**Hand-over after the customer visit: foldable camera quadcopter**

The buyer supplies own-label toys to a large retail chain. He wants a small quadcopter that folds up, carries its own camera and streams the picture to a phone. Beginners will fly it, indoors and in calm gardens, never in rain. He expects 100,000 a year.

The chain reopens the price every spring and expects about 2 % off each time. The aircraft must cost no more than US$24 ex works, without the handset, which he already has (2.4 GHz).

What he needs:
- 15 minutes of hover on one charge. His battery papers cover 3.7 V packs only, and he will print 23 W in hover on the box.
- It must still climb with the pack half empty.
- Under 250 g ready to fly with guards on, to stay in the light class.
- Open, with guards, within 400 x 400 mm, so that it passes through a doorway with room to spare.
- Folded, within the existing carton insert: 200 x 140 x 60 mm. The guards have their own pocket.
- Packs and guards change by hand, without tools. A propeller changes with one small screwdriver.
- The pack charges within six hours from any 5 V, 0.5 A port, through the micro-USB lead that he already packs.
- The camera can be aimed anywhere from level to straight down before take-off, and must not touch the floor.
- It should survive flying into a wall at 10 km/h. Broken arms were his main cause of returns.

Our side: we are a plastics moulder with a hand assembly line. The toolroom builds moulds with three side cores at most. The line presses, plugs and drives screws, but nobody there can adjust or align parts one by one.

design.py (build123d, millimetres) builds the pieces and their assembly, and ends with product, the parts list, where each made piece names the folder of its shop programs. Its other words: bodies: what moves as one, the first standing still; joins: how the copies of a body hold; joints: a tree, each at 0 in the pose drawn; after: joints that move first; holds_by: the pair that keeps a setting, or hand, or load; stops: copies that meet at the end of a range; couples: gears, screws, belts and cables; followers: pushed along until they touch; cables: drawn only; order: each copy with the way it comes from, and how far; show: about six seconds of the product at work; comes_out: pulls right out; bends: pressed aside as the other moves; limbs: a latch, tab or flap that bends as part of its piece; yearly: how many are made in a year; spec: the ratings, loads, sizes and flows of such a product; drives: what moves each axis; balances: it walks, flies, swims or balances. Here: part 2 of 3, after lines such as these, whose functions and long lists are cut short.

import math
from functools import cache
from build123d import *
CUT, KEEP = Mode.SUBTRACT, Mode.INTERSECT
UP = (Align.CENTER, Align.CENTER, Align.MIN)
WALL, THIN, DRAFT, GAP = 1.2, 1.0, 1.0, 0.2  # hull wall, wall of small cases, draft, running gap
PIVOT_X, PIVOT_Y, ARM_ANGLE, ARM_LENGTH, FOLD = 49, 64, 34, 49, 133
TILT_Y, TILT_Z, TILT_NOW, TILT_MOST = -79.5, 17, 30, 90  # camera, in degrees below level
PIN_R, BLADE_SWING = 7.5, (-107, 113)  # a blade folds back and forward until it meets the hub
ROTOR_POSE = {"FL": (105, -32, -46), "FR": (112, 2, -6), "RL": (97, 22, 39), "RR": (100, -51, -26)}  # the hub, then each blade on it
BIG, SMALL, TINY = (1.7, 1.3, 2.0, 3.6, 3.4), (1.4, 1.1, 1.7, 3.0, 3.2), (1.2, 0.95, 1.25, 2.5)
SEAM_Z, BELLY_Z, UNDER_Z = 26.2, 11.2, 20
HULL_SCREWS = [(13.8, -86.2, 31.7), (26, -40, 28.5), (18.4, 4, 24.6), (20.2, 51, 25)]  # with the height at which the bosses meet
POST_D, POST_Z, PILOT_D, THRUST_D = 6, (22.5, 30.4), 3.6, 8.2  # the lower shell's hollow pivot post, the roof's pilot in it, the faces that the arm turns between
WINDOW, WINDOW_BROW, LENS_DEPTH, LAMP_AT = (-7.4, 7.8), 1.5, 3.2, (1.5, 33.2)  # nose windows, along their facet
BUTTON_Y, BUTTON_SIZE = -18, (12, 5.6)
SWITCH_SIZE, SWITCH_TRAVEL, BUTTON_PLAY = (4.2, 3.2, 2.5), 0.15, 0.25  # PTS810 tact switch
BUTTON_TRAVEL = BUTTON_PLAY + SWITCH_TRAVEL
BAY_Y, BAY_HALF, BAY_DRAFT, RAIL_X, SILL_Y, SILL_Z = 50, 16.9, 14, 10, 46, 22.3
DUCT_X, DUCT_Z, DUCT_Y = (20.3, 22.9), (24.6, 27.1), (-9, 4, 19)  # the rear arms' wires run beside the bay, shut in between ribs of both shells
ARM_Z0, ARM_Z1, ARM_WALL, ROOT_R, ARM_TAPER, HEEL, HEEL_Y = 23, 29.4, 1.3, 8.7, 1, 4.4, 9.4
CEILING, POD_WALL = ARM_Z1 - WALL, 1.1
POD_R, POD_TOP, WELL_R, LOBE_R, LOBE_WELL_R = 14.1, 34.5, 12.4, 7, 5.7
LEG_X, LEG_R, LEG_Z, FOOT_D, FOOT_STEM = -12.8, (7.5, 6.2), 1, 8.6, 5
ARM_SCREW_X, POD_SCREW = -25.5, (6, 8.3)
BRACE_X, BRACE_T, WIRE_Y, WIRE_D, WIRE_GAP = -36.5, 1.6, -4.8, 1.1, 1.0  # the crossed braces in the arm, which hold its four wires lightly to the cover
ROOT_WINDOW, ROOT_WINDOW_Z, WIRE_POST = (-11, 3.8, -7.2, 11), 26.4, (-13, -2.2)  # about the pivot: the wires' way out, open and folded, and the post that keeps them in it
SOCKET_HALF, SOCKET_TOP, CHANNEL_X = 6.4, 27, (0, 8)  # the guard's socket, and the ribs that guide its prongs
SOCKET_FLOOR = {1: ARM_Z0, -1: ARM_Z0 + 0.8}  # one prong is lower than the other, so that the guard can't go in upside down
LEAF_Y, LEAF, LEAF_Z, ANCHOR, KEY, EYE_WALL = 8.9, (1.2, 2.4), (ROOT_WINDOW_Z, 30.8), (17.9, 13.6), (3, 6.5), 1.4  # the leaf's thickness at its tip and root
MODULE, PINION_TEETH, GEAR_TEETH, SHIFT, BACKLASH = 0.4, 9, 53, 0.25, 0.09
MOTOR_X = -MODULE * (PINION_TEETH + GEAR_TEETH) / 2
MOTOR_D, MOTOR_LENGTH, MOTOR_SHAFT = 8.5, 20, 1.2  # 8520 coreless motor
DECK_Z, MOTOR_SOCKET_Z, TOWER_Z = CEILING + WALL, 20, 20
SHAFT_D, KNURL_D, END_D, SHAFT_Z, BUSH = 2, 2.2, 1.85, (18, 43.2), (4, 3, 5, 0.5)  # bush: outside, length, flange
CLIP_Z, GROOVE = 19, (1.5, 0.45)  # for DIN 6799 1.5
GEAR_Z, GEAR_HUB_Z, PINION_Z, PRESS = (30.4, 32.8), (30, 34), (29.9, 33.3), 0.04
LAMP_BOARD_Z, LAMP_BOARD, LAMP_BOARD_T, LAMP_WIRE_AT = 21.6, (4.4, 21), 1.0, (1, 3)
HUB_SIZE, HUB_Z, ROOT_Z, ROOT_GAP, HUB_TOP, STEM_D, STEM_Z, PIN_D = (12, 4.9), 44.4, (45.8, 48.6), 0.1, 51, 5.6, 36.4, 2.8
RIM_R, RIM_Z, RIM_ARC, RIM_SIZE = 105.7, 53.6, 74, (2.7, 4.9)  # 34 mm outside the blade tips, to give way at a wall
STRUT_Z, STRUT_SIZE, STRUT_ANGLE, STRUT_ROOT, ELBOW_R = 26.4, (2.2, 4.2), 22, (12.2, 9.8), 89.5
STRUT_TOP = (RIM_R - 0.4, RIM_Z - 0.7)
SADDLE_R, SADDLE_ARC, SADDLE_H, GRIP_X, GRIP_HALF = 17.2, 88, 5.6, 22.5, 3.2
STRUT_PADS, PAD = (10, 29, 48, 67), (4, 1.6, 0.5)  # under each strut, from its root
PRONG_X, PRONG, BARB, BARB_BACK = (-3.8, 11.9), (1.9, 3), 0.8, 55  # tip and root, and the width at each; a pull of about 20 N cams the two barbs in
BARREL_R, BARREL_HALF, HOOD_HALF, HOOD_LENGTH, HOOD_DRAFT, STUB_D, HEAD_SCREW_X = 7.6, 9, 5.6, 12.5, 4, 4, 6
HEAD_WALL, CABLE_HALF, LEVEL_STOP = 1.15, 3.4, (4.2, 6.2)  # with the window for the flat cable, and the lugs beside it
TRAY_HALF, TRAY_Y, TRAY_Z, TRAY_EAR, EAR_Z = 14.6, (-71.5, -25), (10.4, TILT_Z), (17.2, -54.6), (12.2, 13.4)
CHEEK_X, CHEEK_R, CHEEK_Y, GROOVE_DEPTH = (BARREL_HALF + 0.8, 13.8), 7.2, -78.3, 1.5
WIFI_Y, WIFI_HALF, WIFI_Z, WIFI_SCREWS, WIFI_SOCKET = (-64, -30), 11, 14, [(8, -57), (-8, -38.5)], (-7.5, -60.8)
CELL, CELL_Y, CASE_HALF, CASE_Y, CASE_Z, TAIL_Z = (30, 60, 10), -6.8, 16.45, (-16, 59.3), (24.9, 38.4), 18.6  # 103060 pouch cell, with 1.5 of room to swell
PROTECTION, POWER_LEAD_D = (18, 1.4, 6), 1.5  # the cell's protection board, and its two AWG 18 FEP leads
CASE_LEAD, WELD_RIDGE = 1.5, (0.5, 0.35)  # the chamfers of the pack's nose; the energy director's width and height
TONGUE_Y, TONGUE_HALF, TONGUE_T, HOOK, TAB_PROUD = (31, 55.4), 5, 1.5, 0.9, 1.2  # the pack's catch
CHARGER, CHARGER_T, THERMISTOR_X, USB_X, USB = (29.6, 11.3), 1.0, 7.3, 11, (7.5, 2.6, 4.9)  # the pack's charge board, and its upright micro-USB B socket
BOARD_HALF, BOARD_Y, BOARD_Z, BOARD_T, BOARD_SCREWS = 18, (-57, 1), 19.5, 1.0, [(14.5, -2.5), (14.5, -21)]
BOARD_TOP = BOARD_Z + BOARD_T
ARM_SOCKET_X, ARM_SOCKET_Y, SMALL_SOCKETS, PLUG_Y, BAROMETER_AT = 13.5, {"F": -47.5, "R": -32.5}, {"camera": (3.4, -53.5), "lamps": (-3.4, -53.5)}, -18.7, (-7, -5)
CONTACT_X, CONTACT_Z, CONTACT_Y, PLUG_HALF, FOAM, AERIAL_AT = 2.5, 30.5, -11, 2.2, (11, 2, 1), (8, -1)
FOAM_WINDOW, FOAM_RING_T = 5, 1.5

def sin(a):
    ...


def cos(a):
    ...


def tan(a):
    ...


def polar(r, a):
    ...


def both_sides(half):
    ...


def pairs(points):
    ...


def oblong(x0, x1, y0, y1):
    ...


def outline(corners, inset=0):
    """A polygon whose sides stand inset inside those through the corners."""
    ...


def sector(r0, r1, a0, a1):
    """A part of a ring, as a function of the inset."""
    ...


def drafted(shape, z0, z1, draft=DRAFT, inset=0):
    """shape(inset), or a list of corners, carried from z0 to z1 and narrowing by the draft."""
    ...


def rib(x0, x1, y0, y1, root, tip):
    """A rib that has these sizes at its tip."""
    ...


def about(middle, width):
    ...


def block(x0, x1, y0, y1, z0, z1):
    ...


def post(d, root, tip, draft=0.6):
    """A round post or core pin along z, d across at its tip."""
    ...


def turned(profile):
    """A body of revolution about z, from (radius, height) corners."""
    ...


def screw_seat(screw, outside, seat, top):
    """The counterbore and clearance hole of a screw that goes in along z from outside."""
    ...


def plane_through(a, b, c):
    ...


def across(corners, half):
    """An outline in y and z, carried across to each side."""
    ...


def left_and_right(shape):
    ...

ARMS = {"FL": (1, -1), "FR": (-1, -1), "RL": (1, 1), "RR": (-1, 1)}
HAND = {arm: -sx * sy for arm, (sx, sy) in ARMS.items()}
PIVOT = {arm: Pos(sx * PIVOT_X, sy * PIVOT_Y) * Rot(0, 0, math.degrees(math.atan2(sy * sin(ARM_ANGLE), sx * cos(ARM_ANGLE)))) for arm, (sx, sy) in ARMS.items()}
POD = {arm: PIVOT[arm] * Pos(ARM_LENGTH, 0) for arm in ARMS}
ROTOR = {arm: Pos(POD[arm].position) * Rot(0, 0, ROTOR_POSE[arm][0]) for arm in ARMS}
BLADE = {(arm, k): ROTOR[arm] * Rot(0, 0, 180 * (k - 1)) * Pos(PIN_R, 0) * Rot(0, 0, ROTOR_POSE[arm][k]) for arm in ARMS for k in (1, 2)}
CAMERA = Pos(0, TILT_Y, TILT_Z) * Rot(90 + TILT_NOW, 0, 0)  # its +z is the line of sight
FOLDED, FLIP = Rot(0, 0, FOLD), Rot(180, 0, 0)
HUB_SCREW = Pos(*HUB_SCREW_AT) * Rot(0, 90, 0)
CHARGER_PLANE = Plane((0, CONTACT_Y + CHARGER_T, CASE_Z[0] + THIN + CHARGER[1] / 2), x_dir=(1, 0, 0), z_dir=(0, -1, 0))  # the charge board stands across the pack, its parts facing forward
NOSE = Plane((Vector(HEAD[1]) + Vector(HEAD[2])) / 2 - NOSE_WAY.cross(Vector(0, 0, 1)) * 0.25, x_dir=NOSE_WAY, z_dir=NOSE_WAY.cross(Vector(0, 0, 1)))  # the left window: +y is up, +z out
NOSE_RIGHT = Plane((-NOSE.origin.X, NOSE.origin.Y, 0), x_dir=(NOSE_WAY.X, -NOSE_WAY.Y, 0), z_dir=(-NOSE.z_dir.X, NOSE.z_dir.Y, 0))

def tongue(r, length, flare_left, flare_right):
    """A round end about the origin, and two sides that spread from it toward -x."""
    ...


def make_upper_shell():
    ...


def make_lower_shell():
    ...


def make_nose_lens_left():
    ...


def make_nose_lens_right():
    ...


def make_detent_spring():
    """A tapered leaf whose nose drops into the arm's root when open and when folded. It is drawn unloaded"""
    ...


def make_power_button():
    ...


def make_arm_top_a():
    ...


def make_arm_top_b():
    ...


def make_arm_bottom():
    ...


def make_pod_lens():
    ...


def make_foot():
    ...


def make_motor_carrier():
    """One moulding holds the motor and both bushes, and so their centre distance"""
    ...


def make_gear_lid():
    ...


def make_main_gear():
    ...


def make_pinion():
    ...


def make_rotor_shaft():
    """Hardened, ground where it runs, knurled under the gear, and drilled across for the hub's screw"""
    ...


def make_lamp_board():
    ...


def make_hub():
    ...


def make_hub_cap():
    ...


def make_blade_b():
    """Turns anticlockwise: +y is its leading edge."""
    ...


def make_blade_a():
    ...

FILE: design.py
def make_guard():
    """A rim on two cranked struts; every section is widest where the mould parts."""
    def section(w, h):
        return outline([(w / 2, 0), (w / 2 - 0.15, h / 2), (0.15 - w / 2, h / 2), (-w / 2, 0), (0.15 - w / 2, -h / 2), (w / 2 - 0.15, -h / 2)])
    root, elbow, top = Vector(*STRUT_ROOT, STRUT_Z), Vector(*polar(ELBOW_R, STRUT_ANGLE), STRUT_Z), Vector(*polar(STRUT_TOP[0], STRUT_ANGLE), STRUT_TOP[1])
    out, rise = (elbow - root).normalized(), (top - elbow).normalized()
    w, h = STRUT_SIZE
    with BuildPart() as strut:
        for at, way, high in ((root, out, h), (elbow, out + rise, h + 0.2), (top, rise, RIM_SIZE[0] - 0.3)):
            with BuildSketch(Plane(at, x_dir=Vector(0, 0, 1).cross(way), z_dir=way)):
                add(section(w, high))
        loft(ruled=True)
        with Locations(*[Plane(root + out * along, x_dir=out, z_dir=(0, 0, 1)) for along in STRUT_PADS]):
            add(drafted(oblong(*about(0, PAD[0]), *about(0, PAD[1])), 0.3 - h / 2, -h / 2 - PAD[2], 5))
    face, top = SOCKET_HALF - 0.1, STRUT_Z + SADDLE_H / 2
    with BuildPart() as guard:
        with BuildSketch(Plane.XZ.rotated((0, 0, -RIM_ARC / 2))) as rim:
            with Locations((RIM_R, RIM_Z)):
                Trapezoid(*RIM_SIZE, 88)
            fillet(rim.vertices().group_by(Axis.Y)[-1], 0.8)
        revolve(axis=Axis.Z, revolution_arc=RIM_ARC)
        add([strut.part, strut.part.mirror(Plane.XZ)])
        add([drafted(sector(POD_R + 0.05, SADDLE_R, -SADDLE_ARC / 2, SADDLE_ARC / 2), STRUT_Z, STRUT_Z + way * SADDLE_H / 2) for way in (1, -1)])
        add(drafted(oblong(POD_R + 1, GRIP_X, -GRIP_HALF, GRIP_HALF), STRUT_Z, top, 3))
        add([drafted(oblong(*about(x, 1.1), 0.3 - GRIP_HALF, GRIP_HALF - 0.3), STRUT_Z, STRUT_Z - 0.5, 15) for x in (GRIP_X - 0.8, GRIP_X - 2.9)])  # ribs under the grip
        for side, floor in SOCKET_FLOOR.items():
            add(drafted(sector(POD_R + 0.2, SADDLE_R - 0.2, *sorted((side * 13, side * 34))), STRUT_Z - SADDLE_H / 2, STRUT_Z - SADDLE_H / 2 - 1.5, 3))  # a lug under the saddle, and a groove beside the grip
            add(drafted(oblong(POD_R - 1, SADDLE_R + 1, *about(side * (GRIP_HALF + 0.45), 0.8)), top, top - 0.5, 15), mode=CUT)
            crest = CHANNEL_X[0] - BARB / tan(BARB_BACK)  # each prong is its own latch: a blow on the rim presses the barb that it pulls on further home
            prong = [(PRONG_X[0], face - PRONG[0]), (PRONG_X[0], face - 0.5), (crest - 0.6, face + BARB), (crest, face + BARB), (CHANNEL_X[0], face), (POD_R + 0.3, face),
                     (POD_R + 0.3, face - PRONG[1]), (PRONG_X[1], face - PRONG[1]), (1, face - PRONG[0])]
            add([drafted([(x, side * y) for x, y in prong], STRUT_Z, z, 0.6) for z in (SOCKET_TOP - 0.1, floor + 0.1)])
    return guard.part


# ---------------------------------------------------------------- camera

def barrel(way, inset):
    """Half of the camera's barrel, in front of its axis (way 1) or behind it."""
    with BuildPart() as body:
        Cylinder(BARREL_R - inset, 2 * BARREL_HALF + 2, rotation=(0, 90, 0))
        add(drafted(oblong(-BARREL_HALF, BARREL_HALF, -12, 12), 0, way * 9, DRAFT, inset), mode=KEEP)
        if way > 0:
            for z in (0, HOOD_LENGTH - 2 * inset):
                with BuildSketch(Plane.XY.offset(z)):
                    RectangleRounded(2 * (BARREL_HALF - 0.3 - inset - z * tan(2)), 2 * (HOOD_HALF - inset - z * tan(HOOD_DRAFT)), 1.6 - inset)
            loft(ruled=True)
    return body.part


def head_half(way):
    with BuildPart() as half:
        add(barrel(way, 0))
        Cylinder(STUB_D / 2, 2 * (CHEEK_X[0] + GROOVE_DEPTH - GAP), rotation=(0, 90, 0))
        split(bisect_by=Plane.XY, keep=Keep.TOP if way > 0 else Keep.BOTTOM)
        add(barrel(way, HEAD_WALL), mode=CUT)
    return half.part


def make_camera_front():
    face = HOOD_LENGTH - 2 * HEAD_WALL
    with BuildPart() as front:
        add(head_half(1))
        with BuildSketch(Plane.XY.offset(HOOD_LENGTH)):
            RectangleRounded(14.2, 7.2, 0.8)
            Circle(3.9, mode=CUT)
        extrude(amount=-0.9, mode=CUT)
        add(post(4.2, HOOD_LENGTH, face, 15), mode=CUT)
        for x in (HEAD_SCREW_X, -HEAD_SCREW_X):
            add([Pos(x, 0) * post(SMALL[4], face, 0), rib(*sorted((x, x * 1.33)), -0.5, 0.5, face, 0)])
            add(Pos(x, 0) * post(SMALL[1], 0, 6, 0), mode=CUT)
    return front.part


def head_holes():
    return [Pos(x, 0) * screw_seat(SMALL, -BARREL_R - 1, -WALL, 0) for x in (HEAD_SCREW_X, -HEAD_SCREW_X)]


def cable_window():
    """It spans the barrel's back, so that the flat cable leaves aft at every tilt, and bends only gently, near the axis"""
    return drafted(oblong(-CABLE_HALF, CABLE_HALF, -BARREL_R - 2, 2.2), -1.8, -BARREL_R - 1, -3)


def make_camera_back():
    with BuildPart() as inside:
        add([Pos(x, 0) * post(SMALL[3] + 1.9, -BARREL_R, 0) for x in (HEAD_SCREW_X, -HEAD_SCREW_X)])
        add(barrel(-1, THIN / 2), mode=KEEP)
    floor = TILT_Z - TRAY_Z[0] - WALL
    with BuildPart() as back:
        add([head_half(-1), inside.part])
        add(rib(-2.2, 2.2, *about(3.4, WALL), -6.4, 1.7))  # backs the camera module
        add(left_and_right(block(*LEVEL_STOP, -floor, WALL - floor, -6.6, -5.2)))  # they meet the tray when the camera is level
        add([*head_holes(), cable_window()], mode=CUT)
    return back.part


def cheek_outline(inset):
    """A cheek of the tray, in y and z."""
    with BuildSketch() as sketch:
        with BuildLine():
            arc = CenterArc((CHEEK_Y, TILT_Z), CHEEK_R - inset, 62, 210)
            Polyline(arc @ 1, (TRAY_Y[0] + 2 - inset, TRAY_Z[0] + inset), (TRAY_Y[0] + 2 - inset, TILT_Z + 3 - inset), arc @ 0)
        make_face()
    return sketch.sketch


def cheek_dish():
    """The hollow in the left cheek's outer face, round the boss behind the stub's groove."""
    with BuildPart() as dish:
        add(Plane.YZ.location * drafted(cheek_outline, CHEEK_X[1] + 1, CHEEK_X[0] + 1.3, 3, THIN))
        add(Plane.YZ.location * drafted(lambda i: Pos(TILT_Y, TILT_Z) * Rot(0, 0, -90) * tongue(STUB_D / 2 + 1.3 - i, 9, 0, 0), CHEEK_X[0], CHEEK_X[0] + GROOVE_DEPTH + THIN, 3), mode=CUT)
    return dish.part


def between_cheeks(z):
    half = CHEEK_X[0] - (TILT_Z - z) * tan(0.6)
    return drafted(oblong(-half, half, -90, -60), z, 30, -0.6)


def stub_groove():
    """Open upward in the left cheek's inner face"""
    return Plane.YZ.location * drafted(lambda i: Pos(TILT_Y, TILT_Z) * Rot(0, 0, -90) * tongue(STUB_D / 2 + 0.1, 9, 2, 2), CHEEK_X[0] - 1, CHEEK_X[0] + GROOVE_DEPTH, 0)


def make_camera_tray():
    (y0, y1), (z0, z1) = TRAY_Y, TRAY_Z
    floor = z0 + WALL
    with BuildPart() as cheek:
        add(Plane.YZ.location * drafted(cheek_outline, CHEEK_X[0] - 1, CHEEK_X[1], 0))
        with BuildPart(mode=KEEP):
            add([drafted(oblong(0, CHEEK_X[1], -95, -60), TILT_Z, z, 0.6) for z in (5, 30)])
        add([between_cheeks(5), stub_groove()], mode=CUT)
    with BuildPart() as tray:
        add(drafted(lambda i: Pos(0, (y0 + y1) / 2) * RectangleRounded(2 * (TRAY_HALF - i), y1 - y0 - 2 * i, 1.5 - i, mode=Mode.PRIVATE), z1, z0))
        stop = TILT_Y + HOOD_HALF - (TILT_Z - floor + 0.4) * tan(HOOD_DRAFT)
        add(block(-CHEEK_X[0] - 0.5, CHEEK_X[0] + 0.5, stop, y0 + 1, z0, floor))  # the hood meets this lip when it looks straight down
        with Locations((0, TILT_Y, TILT_Z)):
            Cylinder(BARREL_R + GAP, 2 * CHEEK_X[0] + 2, rotation=(0, 90, 0), mode=CUT)
        add(left_and_right(cheek.part))
        add([drafted(oblong(THIN - TRAY_HALF, TRAY_HALF - THIN, y0 + 2.2, y1 - THIN), z1, floor), drafted(oblong(-CHEEK_X[0] + 0.5, CHEEK_X[0] - 0.5, y0 + THIN, y0 + 4), z1, floor),
             drafted(oblong(-LEVEL_STOP[1] - 0.8, LEVEL_STOP[1] + 0.8, y0 - 2, y0 + 3), z1, floor, 3), *left_and_right(cheek_dish())], mode=CUT)
        with BuildSketch(Plane.XY.offset(EAR_Z[0])):
            with Locations(*pairs([((TRAY_EAR[0] + TRAY_HALF - 0.5) / 2, TRAY_EAR[1])])):
                Rectangle(TRAY_EAR[0] - TRAY_HALF + 0.5, 4.6)
            with Locations(*pairs([TRAY_EAR])):
                Circle(2.3)
                Circle(SMALL[2] / 2, mode=CUT)
        extrude(amount=EAR_Z[1] - EAR_Z[0])
        for x, y in WIFI_SCREWS:
            with Locations((x, y)):
                add(post(SMALL[4], floor, WIFI_Z + 1))
                add(post(SMALL[1], WIFI_Z + 1, floor - 0.4, 0), mode=CUT)
        with BuildSketch(Plane.XY.offset(z0)):  # ribs and the round boss of the underside
            with Locations((0, (y0 + y1) / 2)), GridLocations(2.7, 0, 7, 1):
                Rectangle(1.4, y1 - y0 - 1.5)
            with Locations((0, y1 - 6.5)):
                Circle(5.2)
                Circle(3.8, mode=CUT)
                Circle(1.8)
        extrude(amount=-0.6)
        with BuildSketch(Plane.XY.offset(z0)):  # vents
            with Locations((0, -47.5)), GridLocations(22.6, 9, 2, 4):
                Rectangle(3.4, 3.6)
            with Locations((0, -47.5)), GridLocations(22.6, 38.5, 2, 2):
                Circle(0.8)
        extrude(amount=WALL, mode=CUT)
    return tray.part


# ---------------------------------------------------------------- battery and flight board

TAIL = both_sides([(CASE_HALF + 0.1, BAY_Y + 0.35), (CASE_HALF + 0.1, 55), (15.2, CASE_Y[1])])
CASE_NOSE = [(CASE_HALF - CASE_LEAD, CASE_Y[0]), (CASE_HALF, CASE_Y[0] + 2 * CASE_LEAD)]
CASE, CASE_RIM = both_sides([*CASE_NOSE, (CASE_HALF, 54)]), both_sides([*CASE_NOSE, (CASE_HALF, TAIL[1][1]), TAIL[2]])
CASE_SEAM, CASE_PEGS, PEG_D = CASE_Z[0] + THIN, pairs([(10, 55.3)]), 1.4
TONGUE_Z = (SILL_Z + 0.1, SILL_Z + 0.1 + TONGUE_T)
CHARGER_SLOT = [(CONTACT_Y - THIN, CONTACT_Y - 0.1), (CONTACT_Y + CHARGER_T + 0.1, CONTACT_Y + CHARGER_T + THIN)]  # the ribs before and behind the charge board's edges


def case_form(inset):
    """The battery's case above its seam; with an inset, the room inside."""
    with BuildPart() as form:
        add(drafted(TAIL, CASE_SEAM, 41, 1.6, inset))
        split(bisect_by=plane_through((0, BAY_Y, 39.9), (1, BAY_Y, 39.9), (0, CASE_Y[1], 39.2)).offset(-inset), keep=Keep.BOTTOM)
        add(drafted(CASE, CASE_SEAM, CASE_Z[1] - inset, DRAFT, inset))
        split(bisect_by=Plane((0, CASE_Y[0], CASE_Z[1] - CASE_LEAD), z_dir=(0, -sin(35), cos(35))).offset(-inset), keep=Keep.BOTTOM)
    return form.part


def contact_notches():
    """In the pack's nose, for the blades and for the USB plug, which so goes in only when the pack is out of the aircraft."""
    return [drafted(oblong(*about(x, wide), CASE_Y[0] - 1, CASE_Y[0] + 2), CASE_SEAM, top, 3)
            for x, wide, top in ((0, 9, CONTACT_Z + 2.5), (USB_X, USB[1] + 1.4, CHARGER_PLANE.origin.Z + USB[0] / 2 + 0.3))]


def make_battery_lid():
    end = CELL_Y + CELL[1] + 0.3
    with BuildPart() as lid:
        add(case_form(0))
        add([case_form(THIN), *contact_notches()], mode=CUT)
        add([rib(-13.5, 13.5, *ribs, CASE_Z[1] - THIN / 2, CASE_Z[1] - THIN - 1.2) for ribs in CHARGER_SLOT])
        add(rib(-13.5, 13.5, end, end + THIN - 0.1, CASE_Z[1] + 0.6, CASE_SEAM + 1))  # a flat wall behind the cell
        for x, y in CASE_PEGS:
            with Locations((x, y)):
                add(post(3.4, CASE_Z[1] + 0.5, CASE_SEAM))
                add([post(PEG_D + 0.1, CASE_SEAM, CASE_SEAM + 2.8, 0), post(PEG_D - 0.2, CASE_SEAM + 2.8, CASE_Z[1])], mode=CUT)
    return lid.part


def tongue_window():
    return drafted(oblong(-TONGUE_HALF - WALL, TONGUE_HALF + WALL, TONGUE_Y[0], TONGUE_Y[1] + WALL), CASE_SEAM, TAIL_Z, 3)


def tongue_back():
    """The tongue's upper face in y and z, from its root, down the front of the pack's tail, to the end of its tab."""
    return [(TONGUE_Y[0] + GAP, TONGUE_Z[1]), *((TAIL[0][1] + (CASE_SEAM - z) * tan(BAY_DRAFT) + WALL, z) for z in (TONGUE_Z[1], TAIL_Z)), (TONGUE_Y[1], TAIL_Z)]


def battery_base_body():
    """The floor, the tail and the catch."""
    (root, tip), low, tab = TONGUE_Y, TONGUE_Z[0], TAIL_Z - TAB_PROUD
    with BuildPart() as catch:  # its square hook drops behind the hull's sill, and 3 N on the tab lift it clear; it stays under the cell
        add(across([(root - TONGUE_T - 0.5, CASE_SEAM - THIN / 2), (root, CASE_SEAM - THIN / 2), *tongue_back(), (tip - 0.3, tab),
                    *((TAIL[0][1] + (CASE_SEAM - z) * tan(BAY_DRAFT), z) for z in (tab, low)),
                    (SILL_Y - 0.15, low), (SILL_Y - 0.15, low - HOOK), (SILL_Y - 0.9, low - HOOK), (SILL_Y - 3, low), (root - TONGUE_T + 0.3, low)], 2 * TONGUE_HALF))
        add(drafted(oblong(-TONGUE_HALF, TONGUE_HALF, root - 5, tip + 5), CASE_SEAM, tab - 1, 0.6), mode=KEEP)
    with BuildPart() as base:
        add([drafted(CASE, CASE_SEAM, CASE_Z[0]), drafted(TAIL, CASE_SEAM, TAIL_Z, BAY_DRAFT)])
        add([drafted(TAIL, CASE_SEAM, TAIL_Z + THIN, BAY_DRAFT, THIN + 0.05), tongue_window(),
             across([(CASE_Y[0] - 1, CASE_Z[0]), (CASE_Y[0] + 1, CASE_Z[0]), (CASE_Y[0] - 1, CASE_Z[0] + 0.8)], CASE_HALF)], mode=CUT)
        add(catch.part)
        for x, y in CASE_PEGS:  # these and the ends of the ribs locate the lid
            with Locations((x, y)):
                add([post(PEG_D, CASE_SEAM, CASE_SEAM + 2.2, 0), post(PEG_D - 0.35, CASE_SEAM + 2.2, CASE_SEAM + 2.5, 30), post(2.6, TAIL_Z + 0.5, CASE_SEAM)])
        add([rib(THIN + 0.15 - CASE_HALF, CASE_HALF - THIN - 0.15, *ribs, CASE_SEAM, CASE_SEAM + 0.9) for ribs in CHARGER_SLOT])
    return base.part


def make_battery_base(welded=True):
    """It is moulded with a ridge under the lid's rim. The ultrasonic horn melts this from below, 1 mm away, and leaves it as a bead inside the rim"""
    wide, high = WELD_RIDGE
    inset = THIN + 0.02 if welded else (THIN - wide) / 2
    with BuildPart() as ridge:
        add(drafted(CASE_RIM, CASE_SEAM, CASE_SEAM + high, 30, inset))
        add([drafted(CASE_RIM, CASE_SEAM, CASE_SEAM + high, -30, inset + wide), *contact_notches()], mode=CUT)
        add(block(-CASE_HALF, CASE_HALF, CASE_Y[0], TAIL[0][1], CASE_SEAM, CASE_Z[1]), mode=KEEP)
    with BuildPart() as base:
        add([battery_base_body(), ridge.part])
    return base.part


def make_charge_board():
    with BuildPart() as board:
        with BuildSketch():
            RectangleRounded(*CHARGER, 1)
        extrude(amount=CHARGER_T)
    return board.part


def make_flight_board():
    with BuildPart() as board:
        with BuildSketch():
            with Locations((0, sum(BOARD_Y) / 2)):
                RectangleRounded(2 * BOARD_HALF, BOARD_Y[1] - BOARD_Y[0], 2)
            with Locations(*pairs(BOARD_SCREWS)):
                Circle(SMALL[2] / 2, mode=CUT)
        extrude(amount=BOARD_T)
    return board.part


def make_barometer_ring():
    """Double-sided foam tape, with a window round the barometer, whose port so stays open"""
    with BuildPart() as ring:
        with BuildSketch():
            RectangleRounded(FOAM[0], FOAM[0], FOAM[2])
            RectangleRounded(FOAM_WINDOW, FOAM_WINDOW, FOAM[2], mode=CUT)
        extrude(amount=FOAM_RING_T)
    return ring.part


def make_barometer_foam():
    """Bare open-cell foam over the ring's window: it passes pressure, and keeps off light and the rotors' wash"""
    with BuildPart() as foam:
        with BuildSketch():
            RectangleRounded(FOAM[0], FOAM[0], FOAM[2])
        extrude(amount=FOAM[1])
    return foam.part


# ---------------------------------------------------------------- bought parts

def tapping_screw(d, length):
    head, high = {TINY[0]: (2.3, 1), SMALL[0]: (2.7, 1.15), BIG[0]: (3.2, 1.4)}[d]
    with BuildPart() as screw:
        add(turned([(0, -length), (0.15, -length), (d / 2, 0.8 * d - length), (d / 2, 0), (head / 2, 0), (head / 2, 0.58 * high), (0.35 * head, high), (0, high)]))
        with Locations((0, 0, high)):
            Box(d, 0.35, high, mode=CUT)
            Box(0.35, d, high, mode=CUT)
    return screw.part


def motor_can():
    """The front face is at z = 0."""
    r, s = MOTOR_D / 2, MOTOR_SHAFT / 2 + 0.02
    return turned([(0, -MOTOR_LENGTH), (r - 0.2, -MOTOR_LENGTH), (r, 0.2 - MOTOR_LENGTH), (r, -0.3), (r - 0.3, 0), (1.3, 0), (1.3, 0.6), (s, 0.6), (s, -1), (r - 0.5, -1), (r - 0.5, -17), (s, -17), (s, -19), (0, -19)])


def motor_rotor():
    r, s = MOTOR_D / 2 - 0.65, MOTOR_SHAFT / 2
    return turned([(0, -18.9), (s, -18.9), (s, -16.9), (r, -16.9), (r, -1.1), (s, -1.1), (s, 5), (0, 5)])


def bush():
    """The flange stands on z = 0."""
    d, length, flange, high = BUSH
    return turned([(SHAFT_D / 2 + 0.02, high), (flange / 2, high), (flange / 2, 0), (d / 2, 0), (d / 2, high - length), (SHAFT_D / 2 + 0.02, high - length)])


def e_clip():
    with BuildPart() as clip:
        with BuildSketch():
            Circle(2)
            Circle(GROOVE[0] / 2 - 0.03, mode=CUT)
            Polygon((0, 0.62), (0, -0.62), (0.5, -0.62), (2.2, -1.1), (2.2, 1.1), (0.5, 0.62), align=None, mode=CUT)
        extrude(amount=0.4)
    return clip.part


def o_ring():
    with BuildPart() as ring:
        Torus(STUB_D / 2 + 0.5, 0.5)
    return ring.part


def lamp():
    with BuildPart() as led:
        add([post(3.8, 0, 1, 0), post(3, 1, 3.66, 0), *left_and_right(block(1, 1.5, -0.25, 0.25, -4, 0))])
        with Locations((0, 0, 3.66)):
            Sphere(1.5, arc_size1=0, align=UP)
    return led.part


def camera_module():
    face = HOOD_LENGTH - 2 * HEAD_WALL
    with BuildPart() as module:
        add([block(-4, 4, -4, 4, 2, 5.5), post(7, 5.5, face, 0), post(4, face, face + 1.2, 0)])
    return module.part


def wifi_board():
    y0, y1 = WIFI_Y
    with BuildPart() as board:
        add([block(-WIFI_HALF, WIFI_HALF, y0, y1, 1, 1.8), block(-5.5, 5.5, y0 + 6, y0 + 17, 0, 1), block(-4, 6, y1 - 13, y1 - 3, -0.4, 1), block(-4.5, 4.5, y0, y0 + 3.5, -0.2, 1)])
        add([Pos(x, y) * post(SMALL[2], 0, 2, 0) for x, y in WIFI_SCREWS], mode=CUT)
    return board.part


def cell():
    """With its protection board at the front end."""
    w, length, high = CELL
    with BuildPart() as pouch:
        add(block(-w / 2, w / 2, 0, length, 0, high))
        fillet(pouch.edges().filter_by(Axis.Y), 2)
        add(block(*about(0, PROTECTION[0]), -PROTECTION[1], 0, 1, 1 + PROTECTION[2]))
    return pouch.part


def contact_blades(y0, y1):
    return left_and_right(block(CONTACT_X - 0.3, CONTACT_X + 0.3, y0, y1, CONTACT_Z - 1.5, CONTACT_Z + 1.5))


def battery_socket():
    with BuildPart() as socket:
        add(block(-6, 6, CASE_Y[0] + THIN + 0.3, CONTACT_Y, *about(CONTACT_Z, 7)))
        add(contact_blades(CASE_Y[0], CONTACT_Y - 0.4), mode=CUT)
    return socket.part


def usb_socket():
    """Micro-USB B, upright: the mouth is 6.9 x 1.85, and 3.5 deep."""
    long, wide, high = USB
    with BuildPart() as socket:
        add(block(*about(0, wide), *about(0, long), 0, high))
        add(drafted([(0.92, -3.45), (0.92, 3.45), (-0.18, 3.45), (-0.93, 2.7), (-0.93, -2.7), (-0.18, -3.45)], high - 3.5, high, 0), mode=CUT)
        add(block(0, 0.6, -2.5, 2.5, high - 3.5, high - 0.8))
    return socket.part


def battery_plug():
    with BuildPart() as plug:
        add([block(-7.5, 7.5, PLUG_Y - PLUG_HALF, PLUG_Y + PLUG_HALF, BOARD_TOP, CONTACT_Z + 2.5), *contact_blades(PLUG_Y, CONTACT_Y - 0.8)])
    return plug.part


def socket(pins, pitch, wide, high, end):
    """An upright wire-to-board socket along x, with a slot for the plug's key."""
    half = (pins - 1) * pitch / 2 + end
    with BuildPart() as body:
        add(block(-half, half, -wide / 2, wide / 2, 0, high))
        add([block(0.6 - half, half - 0.6, 0.6 - wide / 2, wide / 2 - 0.6, high / 4, high), block(-0.5, 0.5, 0, wide, high / 2, high)], mode=CUT)
    return body.part


def plug(pins, pitch, wide, high, end):
    half, wall = (pins - 1) * pitch / 2 + end, 0.6 - PRESS / 2
    with BuildPart() as body:
        add([block(wall - half, half - wall, wall - wide / 2, wide / 2 - wall, high / 4, 1.35 * high), block(-0.4, 0.4, 0, wide / 2, high * 0.55, 1.35 * high)])
    return body.part


XH4, PICO3, PICO2 = (4, 2.5, 5.75, 7, 2.45), (3, 1.25, 3.2, 4.2, 1.5), (2, 1.25, 3.2, 4.2, 1.5)  # JST XH and Molex PicoBlade: pins, pitch, width, height, end beyond the last pin
ARM_SOCKET = {arm: Pos(sx * ARM_SOCKET_X, ARM_SOCKET_Y[arm[0]], BOARD_TOP) * Rot(0, 0, -90) for arm, (sx, sy) in ARMS.items()}  # all four are keyed toward +x, with pin 1 aft


def switch_body():
    x, y = SWITCH_SIZE[0] / 2, SWITCH_SIZE[1] / 2
    with BuildPart() as body:
        add(block(-x, x, -y, y, -1.7, 0))
        add(post(1.9, -1.7, SWITCH_TRAVEL - 1, 0), mode=CUT)
    return body.part


def switch_plunger():
    return post(1.8, -SWITCH_SIZE[2], -1, 0)


# ---------------------------------------------------------------- wiring

def at(place, *point):
    return [round(v, 2) for v in (place * Pos(*point)).position]


def way(place, *direction):
    return [round(v, 3) for v in ((place * Pos(*direction)).position - place.position).normalized()]

def two_by_two(points, k):
    """Wire k of four that lie two by two along these points, the motor's pair on top."""
    frames = [Plane(p, x_dir=d, z_dir=Vector(d).cross(Vector(0, 0, 1).cross(Vector(d)))) for p, d in points]
    return [(tuple(f.from_local_coords((0, (k % 2 - 0.5) * WIRE_D, (0.5 - k // 2) * WIRE_D))), tuple(f.x_dir)) for f in frames]


def bend(start, ahead, aside, r, turn):
    """Points along a bend that leaves start going ahead, and turns toward aside."""
    start, ahead, aside = Vector(start), Vector(ahead).normalized(), Vector(aside).normalized()
    return [(tuple(start + ahead * r * sin(a) + aside * r * (1 - cos(a))), tuple(ahead * cos(a) + aside * sin(a))) for a in range(0, turn + 1, 30)]


def arm_wire(arm, k):
    """Wire k of an arm: 0 and 1 from the motor (AWG 22, FEP), 2 and 3 from the lamp (AWG 30), to the arm's plug; their contacts come crimped, and are clicked in once the arm is closed.
    They pass the pivot on the outside of the fold, which so only winds them 133 degrees round its boss, at a radius of 4.7 or more. That takes 13 mm from the arch in the hull."""
    (sx, sy), h = ARMS[arm], HAND[arm]
    row, floor, wound, down = k % 2 - 0.5, ARM_Z0 + POD_WALL, THRUST_D / 2 + 0.1 + WIRE_D, (0, 0, -1)
    if k < 2:
        y = -row * WIRE_D
        pod = [*bend((MOTOR_X + 2, y, CEILING - MOTOR_LENGTH), down, (-1, 0, 0), 3.5, 180), *bend((MOTOR_X - 5, y, 21.5), (0, 0, 1), (-1, -0.55, 0), 3.8, 90),
               ((ARM_SCREW_X - 0.5, y - 3.65, 24.8), (-1, -0.1, -0.1))]
    else:
        x, drop = POD_SCREW[0] - 2 * row * h * LAMP_WIRE_AT[0], -row * h * WIRE_D
        pod = [*bend((x, -LAMP_WIRE_AT[1], LAMP_BOARD_Z), down, (-1, -0.1, 0), 4.5 + 1.4 * drop, 120), ((-6, -4.7, 21.2 - 1.3 * drop), (-1, -0.3, 1)), ((MOTOR_X, -6.1, floor + WIRE_D - drop), (-1, 0, 0))]
    pod += [((x, WIRE_Y - (k - 1.5) * WIRE_D, floor + WIRE_GAP / 2), (-1, 0, 0)) for x in (BRACE_X + 7.5, BRACE_X - 6.5)]
    pod += two_by_two([((-ARM_LENGTH - 0.1, -wound, floor + WIRE_D + 0.1), (-1, 0, 0))], k)
    fork = two_by_two([((-1.5, -wound, floor + WIRE_D + 0.1), (-1, 0, 0)), ((WIRE_POST[0], -wound, floor + 0.4), (-1, 0, 0))], k)
    pin, top = ARM_SOCKET_Y[arm[0]] + XH4[1] * (1.5 - k), BOARD_TOP + 1.35 * XH4[3]
    duct = (sum(DUCT_X) / 2, sum(DUCT_Z) / 2)
    if sy < 0:
        arch = [((27, -61, 25.5), (-1, -0.6, 0.5)), ((21.5, -69.5, 32), (-1, -0.4, 0.9)), ((13, -63, 36), (-0.2, 1, 0))]
        inside = [*two_by_two(arch, k), *bend((ARM_SOCKET_X, pin - 5.5 + 0.4 * k, top + 5.5 - 0.4 * k), (0, 1, 0), down, 5.5 - 0.4 * k, 90)]
    else:
        arch = [((26, 56.5, 25.5), (-0.85, -1, 0)), ((30, 42, 23.5), (0.7, -0.85, 1)), ((26.5, 36.5, 32.5), (-1, -0.4, 0.2)), ((20, 31, 29.5), (-0.2, -1, -0.5)),
                ((duct[0], DUCT_Y[2], duct[1]), (0, -1, 0)), ((duct[0], DUCT_Y[0], duct[1]), (0, -1, 0)), ((23.5, -21, 27.5), (0.6, -1, 0.6))]
        inside = [*two_by_two(arch, k), *bend((ARM_SOCKET_X + 4.5, pin, top + 4.5), (-1, 0, 0), down, 4.5, 90)]
    through = [[body, at(place, p[0], h * p[1], p[2]), way(place, d[0], h * d[1], d[2])] for body, place, points in ((f"arm {arm}", POD[arm], pod), ("frame", PIVOT[arm], fork)) for p, d in points]
    through += [["frame", at(Pos(), sx * p[0], p[1], p[2]), way(Pos(), sx * d[0], d[1], d[2])] for p, d in inside]
    colour = (("red", "blue") if h > 0 else ("white", "black"))[k] if k < 2 else ("red", "black")[k - 2]
    return {"d": WIRE_D, "finish": f"{colour} plastic", "through": through}


def nose_wire(side, pole):
    """With a loop under the roof, which can so be held 60 mm up, or laid beside the hull, while the plug goes in."""
    place, (x, y) = (NOSE if side > 0 else NOSE_RIGHT).location, SMALL_SOCKETS["lamps"]
    x += pole * PICO2[1] / 2
    loop = [((y - 8, 37.5), (1, 0)), ((y + 19, 37.5), (1, 0)), ((y + 22.5, 34), (0, -1)), ((y + 19, 30.5), (-1, 0)), ((y + 4, 30.5), (-1, 0))]
    return {"d": 0.6, "finish": "red plastic" if pole > 0 else "black plastic",
            "through": [["frame", at(place, side * LAMP_AT[0] + pole * 1.25, LAMP_AT[1], -LENS_DEPTH - 9.4), way(place, 0, 0, -1)], *(["frame", [x + side * 0.3, *p], [0, *d]] for p, d in loop),
                        ["frame", [x, y + side * 0.35, BOARD_TOP + 1.35 * PICO2[3]], [0, 0, -1]]]}


def power_lead(side, colour):
    """From an end of the cell's protection board to a tail of the blade socket. It is soldered with the charge board laid out in front of the cell, and then stowed in a loop."""
    r, y, z = 3 * POWER_LEAD_D, CELL_Y - PROTECTION[1] + GAP, CASE_SEAM + POWER_LEAD_D
    down = (0, CONTACT_Y + CHARGER_T + POWER_LEAD_D / 2 - y, -r)
    points = [*bend((side * PROTECTION[0] / 2, y, z), (side, 0, 0), (0, 0, 1), r, 180), *bend((side * (CONTACT_X + r), y, z + 2 * r), (-side, 0, 0), down, r, 90)]
    return {"d": POWER_LEAD_D, "finish": f"{colour} plastic", "through": [["battery", at(Pos(), *p), way(Pos(), *d)] for p, d in points]}


def thermistor_lead():
    """From the cell's protection board through the charge board, on whose front it is soldered and clipped."""
    return {"d": 0.6, "finish": "white plastic", "through": [["battery", [THERMISTOR_X, y, CONTACT_Z], [0, -1, 0]] for y in (CELL_Y - PROTECTION[1], CONTACT_Y + CHARGER_T)]}


def camera_wire(k):
    """From the flight board to the video module, with slack to lower the tray and unplug it."""
    (x0, y0), (x1, y1), side, top = SMALL_SOCKETS["camera"], WIFI_SOCKET, (k - 1) * PICO3[1], 1.35 * PICO3[3]
    points = [((x0 + side, y0, BOARD_TOP + top), (0, 0, 1)), ((x0 + side, y0 - 5, 30), (0, -1, 0)), ((-1.5, y1 - 10 - side, 29), (-1, 0, 0)),
              ((x1 - side, y1 - 3.5, 27), (0, 1, -0.5)), ((x1 - side, y1, WIFI_Z + 1.8 + top), (0, 0, -1))]
    return {"d": 0.6, "finish": ("red plastic", "black plastic", "yellow plastic")[k], "through": [["frame", list(p), list(d)] for p, d in points]}


def flat_cable():
    """From the camera to the video module. It passes 2 mm under the chin's edge at every tilt."""
    y = WIFI_Y[0]
    fold = [((TILT_Y + BARREL_R, 19.3), (1, 0.4)), ((y - 2, 20.8), (1, 0)), ((y - 0.4, 19.2), (0, -1)), ((y - 2, 17.6), (-1, 0)), ((y - 3.6, 16), (0, -1)), ((y - 2, WIFI_Z + 0.4), (1, 0)), ((y, WIFI_Z + 0.4), (1, 0))]
    return {"d": 0.3, "finish": "orange plastic", "through": [["camera", at(CAMERA, 0, -0.9, 2), way(CAMERA, 0, 0, -1)], *(["frame", [0, *p], [0, *d]] for p, d in fold)]}


if __name__ == "__main__":
    top_a, top_b, bottom, carrier, lid = make_arm_top_a(), make_arm_top_b(), make_arm_bottom(), make_motor_carrier(), make_gear_lid()
    gear, pinion, shaft, spring, foot = make_main_gear(), make_pinion(), make_rotor_shaft(), make_detent_spring(), make_foot()
    hub, cap, blade_a, blade_b, guard = make_hub(), make_hub_cap(), make_blade_a(), make_blade_b(), make_guard()
    pod_lens, lamp_board = make_pod_lens(), make_lamp_board()
    can, armature, sleeve, clip, ring, led = motor_can(), motor_rotor(), bush(), e_clip(), o_ring(), lamp()
    hull_screw, long_screw, short_screw = tapping_screw(BIG[0], 6), tapping_screw(SMALL[0], 6), tapping_screw(SMALL[0], 4)
    hub_screw = tapping_screw(TINY[0], 5)
    arm_socket, arm_plug, camera_socket, camera_plug = socket(*XH4), plug(*XH4), socket(*PICO3), plug(*PICO3)
    pods, motor = list(POD.values()), Pos(MOTOR_X, 0, CEILING)
    turned_over = Pos(0, 0, sum(LEAF_Z)) * FLIP
    camera_ends, lamps_at = (Pos(*SMALL_SOCKETS["camera"], BOARD_TOP), Pos(*WIFI_SOCKET, WIFI_Z + 1.8) * Rot(0, 0, 180)), Pos(*SMALL_SOCKETS["lamps"], BOARD_TOP) * Rot(0, 0, 180)
    assembly = Compound(children=[
        Location() * make_lower_shell(),  # Lower shell-1
        Location() * make_upper_shell(),  # Upper shell-1
        NOSE.location * make_nose_lens_left(),  # Nose lens left-1
        NOSE_RIGHT.location * make_nose_lens_right(),  # Nose lens right-1
        *[plane.location * Pos(side * LAMP_AT[0], LAMP_AT[1], -LENS_DEPTH - 5.4) * led for plane, side in ((NOSE, 1), (NOSE_RIGHT, -1))],  # Nose lamp
        *[PIVOT[arm] * (FOLDED if HAND[arm] > 0 else turned_over * FOLDED) * spring for arm in ARMS],  # Detent spring
        *[PIVOT[arm] * Pos(0, 0, POST_Z[0] - THIN) * FLIP * hull_screw for arm in ARMS],  # Hull screw
        *[Pos(x, y, z - WALL) * FLIP * hull_screw for x, y, z in pairs(HULL_SCREWS)],  # Hull screw
        Pos(0, BUTTON_Y) * make_power_button(),  # Power button-1
        Pos(0, 0, BOARD_Z) * make_flight_board(),  # Flight board-1
        Pos(0, BUTTON_Y, BOARD_Z) * switch_body(),  # Power switch-1
        Pos(0, BUTTON_Y, BOARD_Z) * switch_plunger(),  # Power switch plunger-1
        Pos(*BAROMETER_AT, BOARD_Z - FOAM_RING_T) * make_barometer_ring(),  # Barometer ring-1
        Pos(*BAROMETER_AT, BOARD_Z - FOAM_RING_T - FOAM[1]) * make_barometer_foam(),  # Barometer foam-1
        Location() * battery_plug(),  # Battery plug-1
        *[ARM_SOCKET[arm] * arm_socket for arm in ARMS],  # Arm socket
        *[ARM_SOCKET[arm] * arm_plug for arm in ARMS],  # Arm plug
        *[end * camera_socket for end in camera_ends],  # Camera socket
        *[end * camera_plug for end in camera_ends],  # Camera plug
        lamps_at * socket(*PICO2),  # Lamp socket-1
        lamps_at * plug(*PICO2),  # Lamp plug-1
        Location() * make_battery_base(),  # Battery base-1
        Location() * make_battery_lid(),  # Battery lid-1
        Pos(0, CELL_Y, CASE_SEAM) * cell(),  # Battery cell-1
        Location() * battery_socket(),  # Battery socket-1
        CHARGER_PLANE.location * make_charge_board(),  # Charge board-1
        CHARGER_PLANE.location * Pos(USB_X, 0, CHARGER_T) * usb_socket(),  # Charge socket-1
        Location() * make_camera_tray(),  # Camera tray-1
        Pos(0, 0, WIFI_Z) * wifi_board(),  # WiFi board-1
        CAMERA * make_camera_front(),  # Camera front-1
        CAMERA * make_camera_back(),  # Camera back-1
        CAMERA * camera_module(),  # Camera module-1
        *[CAMERA * Pos(side * (BARREL_HALF + CHEEK_X[0]) / 2, 0) * Rot(0, 90, 0) * ring for side in (1, -1)],  # Friction ring
        *[POD[arm] * top_a for arm in ARMS if HAND[arm] > 0],  # Arm top A
        *[POD[arm] * top_b for arm in ARMS if HAND[arm] < 0],  # Arm top B
        *[pod * bottom for pod in pods],  # Arm bottom
        *[pod * pod_lens for pod in pods],  # Pod lens
        *[pod * Pos(LEG_X, 0) * foot for pod in pods],  # Foot
        *[POD[arm] * Pos(POD_SCREW[0], 0, LAMP_BOARD_Z) * Rot(0, 0, 90 + 90 * HAND[arm]) * lamp_board for arm in ARMS],  # Lamp board
        *[pod * carrier for pod in pods],  # Motor carrier
        *[pod * lid for pod in pods],  # Gear lid
        *[pod * motor * can for pod in pods],  # Motor
        *[pod * motor * armature for pod in pods],  # Motor rotor
        *[pod * Pos(MOTOR_X, 0) * pinion for pod in pods],  # Pinion
        *[pod * gear for pod in pods],  # Main gear
        *[ROTOR[arm] * shaft for arm in ARMS],  # Rotor shaft
        *[pod * seat * sleeve for pod in pods for seat in (Pos(0, 0, DECK_Z), Pos(0, 0, TOWER_Z) * FLIP)],  # Bush
        *[pod * Pos(0, 0, CLIP_Z) * Rot(0, 0, 90) * clip for pod in pods],  # Circlip
        *[ROTOR[arm] * hub for arm in ARMS],  # Propeller hub
        *[ROTOR[arm] * cap for arm in ARMS],  # Hub cap
        *[ROTOR[arm] * HUB_SCREW * hub_screw for arm in ARMS],  # Hub screw
        *[place * blade_a for (arm, k), place in BLADE.items() if HAND[arm] > 0],  # Propeller blade A
        *[place * blade_b for (arm, k), place in BLADE.items() if HAND[arm] < 0],  # Propeller blade B
        *[pod * guard for pod in pods],  # Guard
        *[pod * Pos(POD_SCREW[0], side * POD_SCREW[1], LAMP_BOARD_Z - POD_WALL) * FLIP * long_screw for pod in pods for side in (1, -1)],  # Long screw
        *[CAMERA * Pos(x, 0, -WALL) * FLIP * long_screw for x in (HEAD_SCREW_X, -HEAD_SCREW_X)],  # Long screw
        *[Pos(x, y, EAR_Z[0]) * FLIP * long_screw for x, y in pairs([TRAY_EAR])],  # Long screw
        *[pod * Pos(ARM_SCREW_X, 0, ARM_Z0 + 1.2) * FLIP * short_screw for pod in pods],  # Short screw
        *[pod * Pos(0, 0, ROOT_Z[1] + ROOT_GAP + THIN) * short_screw for pod in pods],  # Short screw
        *[Pos(x, y, BOARD_TOP) * short_screw for x, y in pairs(BOARD_SCREWS)],  # Short screw
        *[Pos(x, y, WIFI_Z + 1.8) * short_screw for x, y in WIFI_SCREWS],  # Short screw
    ])


def copies(name, *numbers):
    return [f"{name}-{n}" for n in numbers]


def put(what, *origin, travel=20):
    return {"put": what if isinstance(what, list) else [what], "from": list(origin), "travel": travel} if origin else {"put": what if isinstance(what, list) else [what]}


def made(name, material, finish, **more):
    return {name: {"folder": name.lower().replace(" ", "_"), "material": material, "finish": finish, **more}}


GREY, BLACK = "#dcdedd plastic", "#26272a plastic"
MOTOR = "8520 coreless brushed motor 3.7 V, 16000 rpm/V, 0.35 ohm, 3.2 A peak, with knurled shaft, suppression varistor and crimped AWG 22 leads"
SWITCH = "tact switch PTS810, 4.2 x 3.2 x 2.5, 1.6 N, with its own return spring"
RATIO = GEAR_TEETH / PINION_TEETH
GUARD_OFF, LATCH_BEND, BATTERY_OFF, TONGUE_BEND = 25, 3.6, 75, 3.8
bodies, joins, joints, stops, couples, drives, limbs, built = {"frame": ["Lower shell-1"]}, [], [], [], [], [], [], []
for n, arm in enumerate(ARMS, 1):
    h, pod = HAND[arm], POD[arm]
    letter, m = "A" if h > 0 else "B", 1 if arm[0] == "F" else 2
    top, blades, bushes = f"Arm top {letter}-{m}", copies(f"Propeller blade {letter}", 2 * m - 1, 2 * m), copies("Bush", 2 * n - 1, 2 * n)
    pod_screws = [*copies("Long screw", 2 * n - 1, 2 * n), f"Short screw-{n}"]
    latches = {f"latch {arm}{k}": LATCH_BEND for k in (1, 2)}
    bodies[f"arm {arm}"] = [top, *bushes, *pod_screws, *(f"{p}-{n}" for p in ("Arm bottom", "Pod lens", "Foot", "Lamp board", "Motor carrier", "Gear lid", "Motor"))]
    bodies[f"rotor {arm}"] = [f"Short screw-{n + 4}", *(f"{p}-{n}" for p in ("Rotor shaft", "Main gear", "Circlip", "Propeller hub", "Hub cap", "Hub screw"))]
    bodies[f"motor {arm}"] = [f"Motor rotor-{n}", f"Pinion-{n}"]
    bodies[f"guard {arm}"] = [f"Guard-{n}"]
    joins += [[f"{a}-{n}", f"{b}-{n}", "press"] for a, b in (("Motor", "Motor carrier"), ("Pinion", "Motor rotor"), ("Main gear", "Rotor shaft"), ("Arm plug", "Arm socket"))]
    joins += [*([b, f"Motor carrier-{n}", "press"] for b in bushes), [f"Gear lid-{n}", top, "snap"], [f"Foot-{n}", f"Arm bottom-{n}", "snap"], [f"Circlip-{n}", f"Rotor shaft-{n}", "snap"],
              [f"Detent spring-{n}", "Upper shell-1", "press"], [f"Pod lens-{n}", f"Arm bottom-{n}", "glue"], [f"Arm socket-{n}", "Flight board-1", "solder"]]
    joints += [{"name": f"fold {arm}", "type": "hinge", "on": "frame", "moves": f"arm {arm}", "at": at(PIVOT[arm], 0, 0, SEAM_Z), "axis": [0, 0, h], "range": [0, FOLD],
                "after": {**latches, f"guard {arm}": GUARD_OFF}, "holds_by": [f"Detent spring-{n}", top]},
               {"name": f"rotor {arm}", "type": "hinge", "on": f"arm {arm}", "moves": f"rotor {arm}", "at": at(pod, 0, 0, DECK_Z), "axis": [0, 0, -h]},
               {"name": f"motor {arm}", "type": "hinge", "on": f"arm {arm}", "moves": f"motor {arm}", "at": at(pod, MOTOR_X, 0, CEILING), "axis": [0, 0, -h]},
               {"name": f"guard {arm}", "type": "slide", "on": "frame", "moves": f"guard {arm}", "at": at(pod, POD_R, 0, STRUT_Z), "axis": way(pod, 1, 0, 0), "range": [0, GUARD_OFF], "comes_out": True,
                "after": latches, "holds_by": [f"Guard-{n}", f"Motor carrier-{n}"]}]
    limbs += [{"name": name, "of": f"Guard-{n}", "box": [[PRONG_X[0] - GAP, side * 5.2 - 2.1, ARM_Z0], [PRONG_X[1], side * 5.2 + 2.1, SOCKET_TOP]],
               "at": at(pod, PRONG_X[1], side * (SOCKET_HALF - PRONG[1] / 2), STRUT_Z), "axis": [0, 0, side], "range": [0, LATCH_BEND]} for name, side in zip(latches, SOCKET_FLOOR)]
    for k, blade in enumerate(blades, 1):
        bodies[f"blade {arm}{k}"] = [blade]
        joints.append({"name": f"blade {arm}{k}", "type": "hinge", "on": f"rotor {arm}", "moves": f"blade {arm}{k}", "at": at(BLADE[arm, k], 0, 0, sum(ROOT_Z) / 2), "axis": [0, 0, 1],
                       "range": sorted(-h * end - ROTOR_POSE[arm][k] for end in BLADE_SWING), "holds_by": "load"})
    stops += [{"joint": f"fold {arm}", "at": end, "between": [top, "Lower shell-1"]} for end in (0, FOLD)]
    couples.append({"follows": f"motor {arm}", "drive": f"rotor {arm}", "ratio": -RATIO, "between": [f"Pinion-{n}", f"Main gear-{n}"]})
    # Full throttle on a half-charged cell: 6400 rpm, 2.6 A, and 1.3 times the weight of 208 g. On a full cell it meets the board's limit of 3 A, at 6900 rpm and 1.5 times the weight.
    drives.append({"joint": f"rotor {arm}", "by": [f"Motor-{n}", f"Motor rotor-{n}"], "rated": 0.006, "peak": 0.0088, "speed": 38400})
    built += [
        {"group": f"motor {arm}", "steps": [put([f"Motor-{n}", f"Motor rotor-{n}"]), put(f"Pinion-{n}", 0, 0, 1)]},
        {"group": f"spindle {arm}", "steps": [put(f"Rotor shaft-{n}"), put(f"Main gear-{n}", 0, 0, -1)]},
        {"group": f"drive {arm}", "steps": [put(f"Motor carrier-{n}"), put(bushes[0], 0, 0, 1), put(bushes[1], 0, 0, -1), put(f"@motor {arm}", 0, 0, -1), put(f"@spindle {arm}", 0, 0, 1), put(f"Circlip-{n}", *way(pod, 0, -1, 0))]},
        {"group": f"pod {arm}", "steps": [put(f"Arm bottom-{n}"), put([f"Pod lens-{n}", f"Foot-{n}"], 0, 0, -1)]},
        {"group": f"arm {arm}", "steps": [put(top), put(f"@drive {arm}", 0, 0, 1, travel=30), put(f"Gear lid-{n}", 0, 0, 1), put(f"Lamp board-{n}", 0, 0, -1), put(f"@pod {arm}", 0, 0, -1, travel=30), put(pod_screws, 0, 0, -1, travel=25)]},
        {"group": f"propeller {arm}", "steps": [put(f"Propeller hub-{n}"), put(blades, 0, 0, 1), put(f"Hub cap-{n}", 0, 0, 1), put(f"Short screw-{n + 4}", 0, 0, 1)]}]

bodies["camera"] = ["Camera front-1", "Camera back-1", "Camera module-1", *copies("Friction ring", 1, 2), *copies("Long screw", 9, 10)]
bodies["button"], bodies["switch"] = ["Power button-1"], ["Power switch plunger-1"]
bodies["battery"] = ["Battery base-1", "Battery lid-1", "Battery cell-1", "Battery socket-1", "Charge board-1", "Charge socket-1"]
limbs.append({"name": "battery tongue", "of": "Battery base-1", "box": [[-TONGUE_HALF - GAP, TONGUE_Y[0] + GAP, TAIL_Z - TAB_PROUD - GAP], [TONGUE_HALF + GAP, TONGUE_Y[1] + GAP, TONGUE_Z[1] + GAP]],
              "at": [0, TONGUE_Y[0] + GAP, sum(TONGUE_Z) / 2], "axis": [1, 0, 0], "range": [0, TONGUE_BEND]})
SIGHT = way(CAMERA, 0, 0, 1)
STRAIGHT = {f"blade {arm}{k}": -ROTOR_POSE[arm][k] for arm, k in BLADE}
STOWED = {f"blade {arm}{k}": (90, -90)[k - 1] - ROTOR_POSE[arm][k] for arm, k in BLADE}
PARKED = {f"rotor {arm}": 1800 + round(HAND[arm] * (ROTOR_POSE[arm][0] - POD[arm].orientation.Z - 90)) % 360 for arm in ARMS}  # hubs across their arms


def each(joint, value):
    return {f"{joint} {arm}": value for arm in ARMS}


product = {
    "name": "Folding camera quadcopter",
    "yearly": 100000,
    "pieces": {
        **made("Upper shell", "ABS", GREY), **made("Lower shell", "ABS", GREY), **made("Nose lens left", "PS", "clear"), **made("Nose lens right", "PS", "clear"),
        **made("Detent spring", "acetal (POM)", "white plastic", flexible=True), **made("Power button", "ABS", BLACK),
        **made("Battery base", "ABS", GREY, set=True), **made("Battery lid", "ABS", GREY),
        **made("Camera tray", "ABS", BLACK), **made("Camera front", "ABS", BLACK), **made("Camera back", "ABS", BLACK),
        **made("Arm top A", "ABS", GREY), **made("Arm top B", "ABS", GREY), **made("Arm bottom", "ABS", GREY), **made("Pod lens", "PS", "#f2f4f4 plastic"), **made("Foot", "TPE", "#3c3d40 plastic"),
        **made("Motor carrier", "PA6-GF30", BLACK), **made("Gear lid", "ABS", BLACK), **made("Pinion", "PA6", "white plastic"), **made("Main gear", "acetal (POM)", "white plastic"),
        **made("Rotor shaft", "stainless steel 420", "stainless steel"), **made("Propeller hub", "ABS", BLACK), **made("Hub cap", "ABS", BLACK),
        **made("Propeller blade A", "PP", BLACK), **made("Propeller blade B", "PP", BLACK), **made("Guard", "PP", BLACK),
        **made("Flight board", "FR4", "green"), **made("Lamp board", "FR4", "white"), **made("Charge board", "FR4", "green"),
        **made("Barometer ring", "foam", "white foam"), **made("Barometer foam", "foam", "black foam"),
        "Motor": {"bought": MOTOR, "material": "steel", "finish": "nickel", "grams": 4},
        "Motor rotor": {"bought": MOTOR, "material": "copper", "finish": "copper", "grams": 1},
        "Bush": {"bought": "oil-filled sintered bronze flanged bush 2 x 4 x 3", "material": "bronze", "finish": "bronze", "grams": 0.17},
        "Circlip": {"bought": "DIN6799 1.5"},
        "Friction ring": {"bought": "ORING 4x1"},
        "Nose lamp": {"bought": "LED 3"},
        "Hull screw": {"bought": "TAPPING 1.7x6", "finish": "blackened steel"},
        "Long screw": {"bought": "TAPPING 1.4x6", "finish": "blackened steel"},
        "Short screw": {"bought": "TAPPING 1.4x4", "finish": "blackened steel"},
        "Hub screw": {"bought": "TAPPING 1.2x5", "finish": "blackened steel"},
        "Battery cell": {"bought": "Li-Po pouch cell 103060, 3.7 V 2.0 Ah 10 C, with protection board and thermistor", "finish": "aluminium", "grams": 36},
        "Battery socket": {"bought": "2-pole blade socket 15 A", "finish": "black plastic", "grams": 0.6},
        "Charge socket": {"bought": "micro-USB B socket, upright, Molex 105133, 1.8 A", "finish": "nickel", "grams": 0.25},
        "Battery plug": {"bought": "2-pole blade plug 15 A, upright", "finish": "black plastic", "grams": 0.9},
        "Arm socket": {"bought": "JST XH 4-pin socket, 3 A", "finish": "white plastic", "grams": 0.4},
        "Arm plug": {"bought": "JST XH 4-pin plug, 3 A, contacts SXH-001T for AWG 22 and SXH-002T for AWG 30", "finish": "white plastic", "grams": 0.35},
        "Camera socket": {"bought": "PicoBlade 1.25 3-pin socket", "finish": "white plastic", "grams": 0.08},
        "Camera plug": {"bought": "PicoBlade 1.25 3-pin plug", "finish": "white plastic", "grams": 0.05},
        "Lamp socket": {"bought": "PicoBlade 1.25 2-pin socket", "finish": "white plastic", "grams": 0.06},
        "Lamp plug": {"bought": "PicoBlade 1.25 2-pin plug", "finish": "white plastic", "grams": 0.04},
        "Power switch": {"bought": SWITCH, "finish": "black plastic", "grams": 0.05},
        "Power switch plunger": {"bought": SWITCH, "finish": "white plastic", "grams": 0.01},
        "Camera module": {"bought": "CMOS camera module 8 x 8 with lens and flat cable", "finish": "black plastic", "grams": 0.6},
        "WiFi board": {"bought": "Wi-Fi video module 3.7 V 1 W", "material": "FR4", "finish": "blue plastic", "grams": 2.6},
    },
    "bodies": bodies,
    "joins": [*joins, ["Nose lamp-1", "Nose lens left-1", "glue"], ["Nose lamp-2", "Nose lens right-1", "glue"], ["Camera module-1", "Camera front-1", "glue"],
              ["Barometer ring-1", "Flight board-1", "glue"], ["Barometer foam-1", "Barometer ring-1", "glue"],  # by the ring's own two sticky faces
              ["Battery cell-1", "Battery base-1", "glue"],  # flat on the floor, by double-sided tape
              *([f"{p}-1", "Flight board-1", "solder"] for p in ("Battery plug", "Camera socket", "Lamp socket", "Power switch")), ["Camera socket-2", "WiFi board-1", "solder"],
              # These plugs and those of the arms hold by their contacts and friction locks, and pull out by hand
              ["Camera plug-1", "Camera socket-1", "press"], ["Camera plug-2", "Camera socket-2", "press"], ["Lamp plug-1", "Lamp socket-1", "press"],
              ["Battery socket-1", "Charge board-1", "solder"], ["Charge socket-1", "Charge board-1", "solder"], ["Battery lid-1", "Battery base-1", "weld"]],  # ultrasonic
    "joints": [*joints,
               {"name": "tilt", "type": "hinge", "on": "frame", "moves": "camera", "at": [0, TILT_Y, TILT_Z], "axis": [1, 0, 0], "range": [-TILT_NOW, TILT_MOST - TILT_NOW], "holds_by": ["Friction ring-1", "Camera tray-1"]},
               {"name": "button", "type": "slide", "on": "frame", "moves": "button", "at": [0, BUTTON_Y, BELLY_Z], "axis": [0, 0, 1], "range": [0, BUTTON_TRAVEL], "holds_by": "hand"},  # the switch's spring and its own weight bring it back
               {"name": "switch", "type": "slide", "on": "frame", "moves": "switch", "at": [0, BUTTON_Y, BOARD_Z], "axis": [0, 0, 1], "range": [0, SWITCH_TRAVEL]},
               # The pack is changed whole: press the tab under its tail, and pull
               {"name": "battery", "type": "slide", "on": "frame", "moves": "battery", "at": [0, BAY_Y, CASE_Z[0]], "axis": [0, 1, 0], "range": [0, BATTERY_OFF], "comes_out": True,
                "after": {"battery tongue": TONGUE_BEND}, "holds_by": ["Battery base-1", "Lower shell-1"]}],
    "followers": [{"joint": "switch", "between": ["Power switch plunger-1", "Power button-1"], "toward": -1}],
    "stops": [*stops, {"joint": "tilt", "at": -TILT_NOW, "between": ["Camera back-1", "Camera tray-1"]}, {"joint": "tilt", "at": TILT_MOST - TILT_NOW, "between": ["Camera front-1", "Camera tray-1"]},
              {"joint": "button", "at": 0, "between": ["Power button-1", "Lower shell-1"]}, {"joint": "switch", "at": SWITCH_TRAVEL, "between": ["Power switch plunger-1", "Power switch-1"]},
              {"joint": "battery", "at": 0, "between": ["Battery lid-1", "Upper shell-1"]}],
    "couples": couples,
    "drives": drives,
    "bends": [["Detent spring-1", "Arm top A-1"]],  # each of the four arms bends its detent in this way
    "limbs": limbs,
    "balances": True,
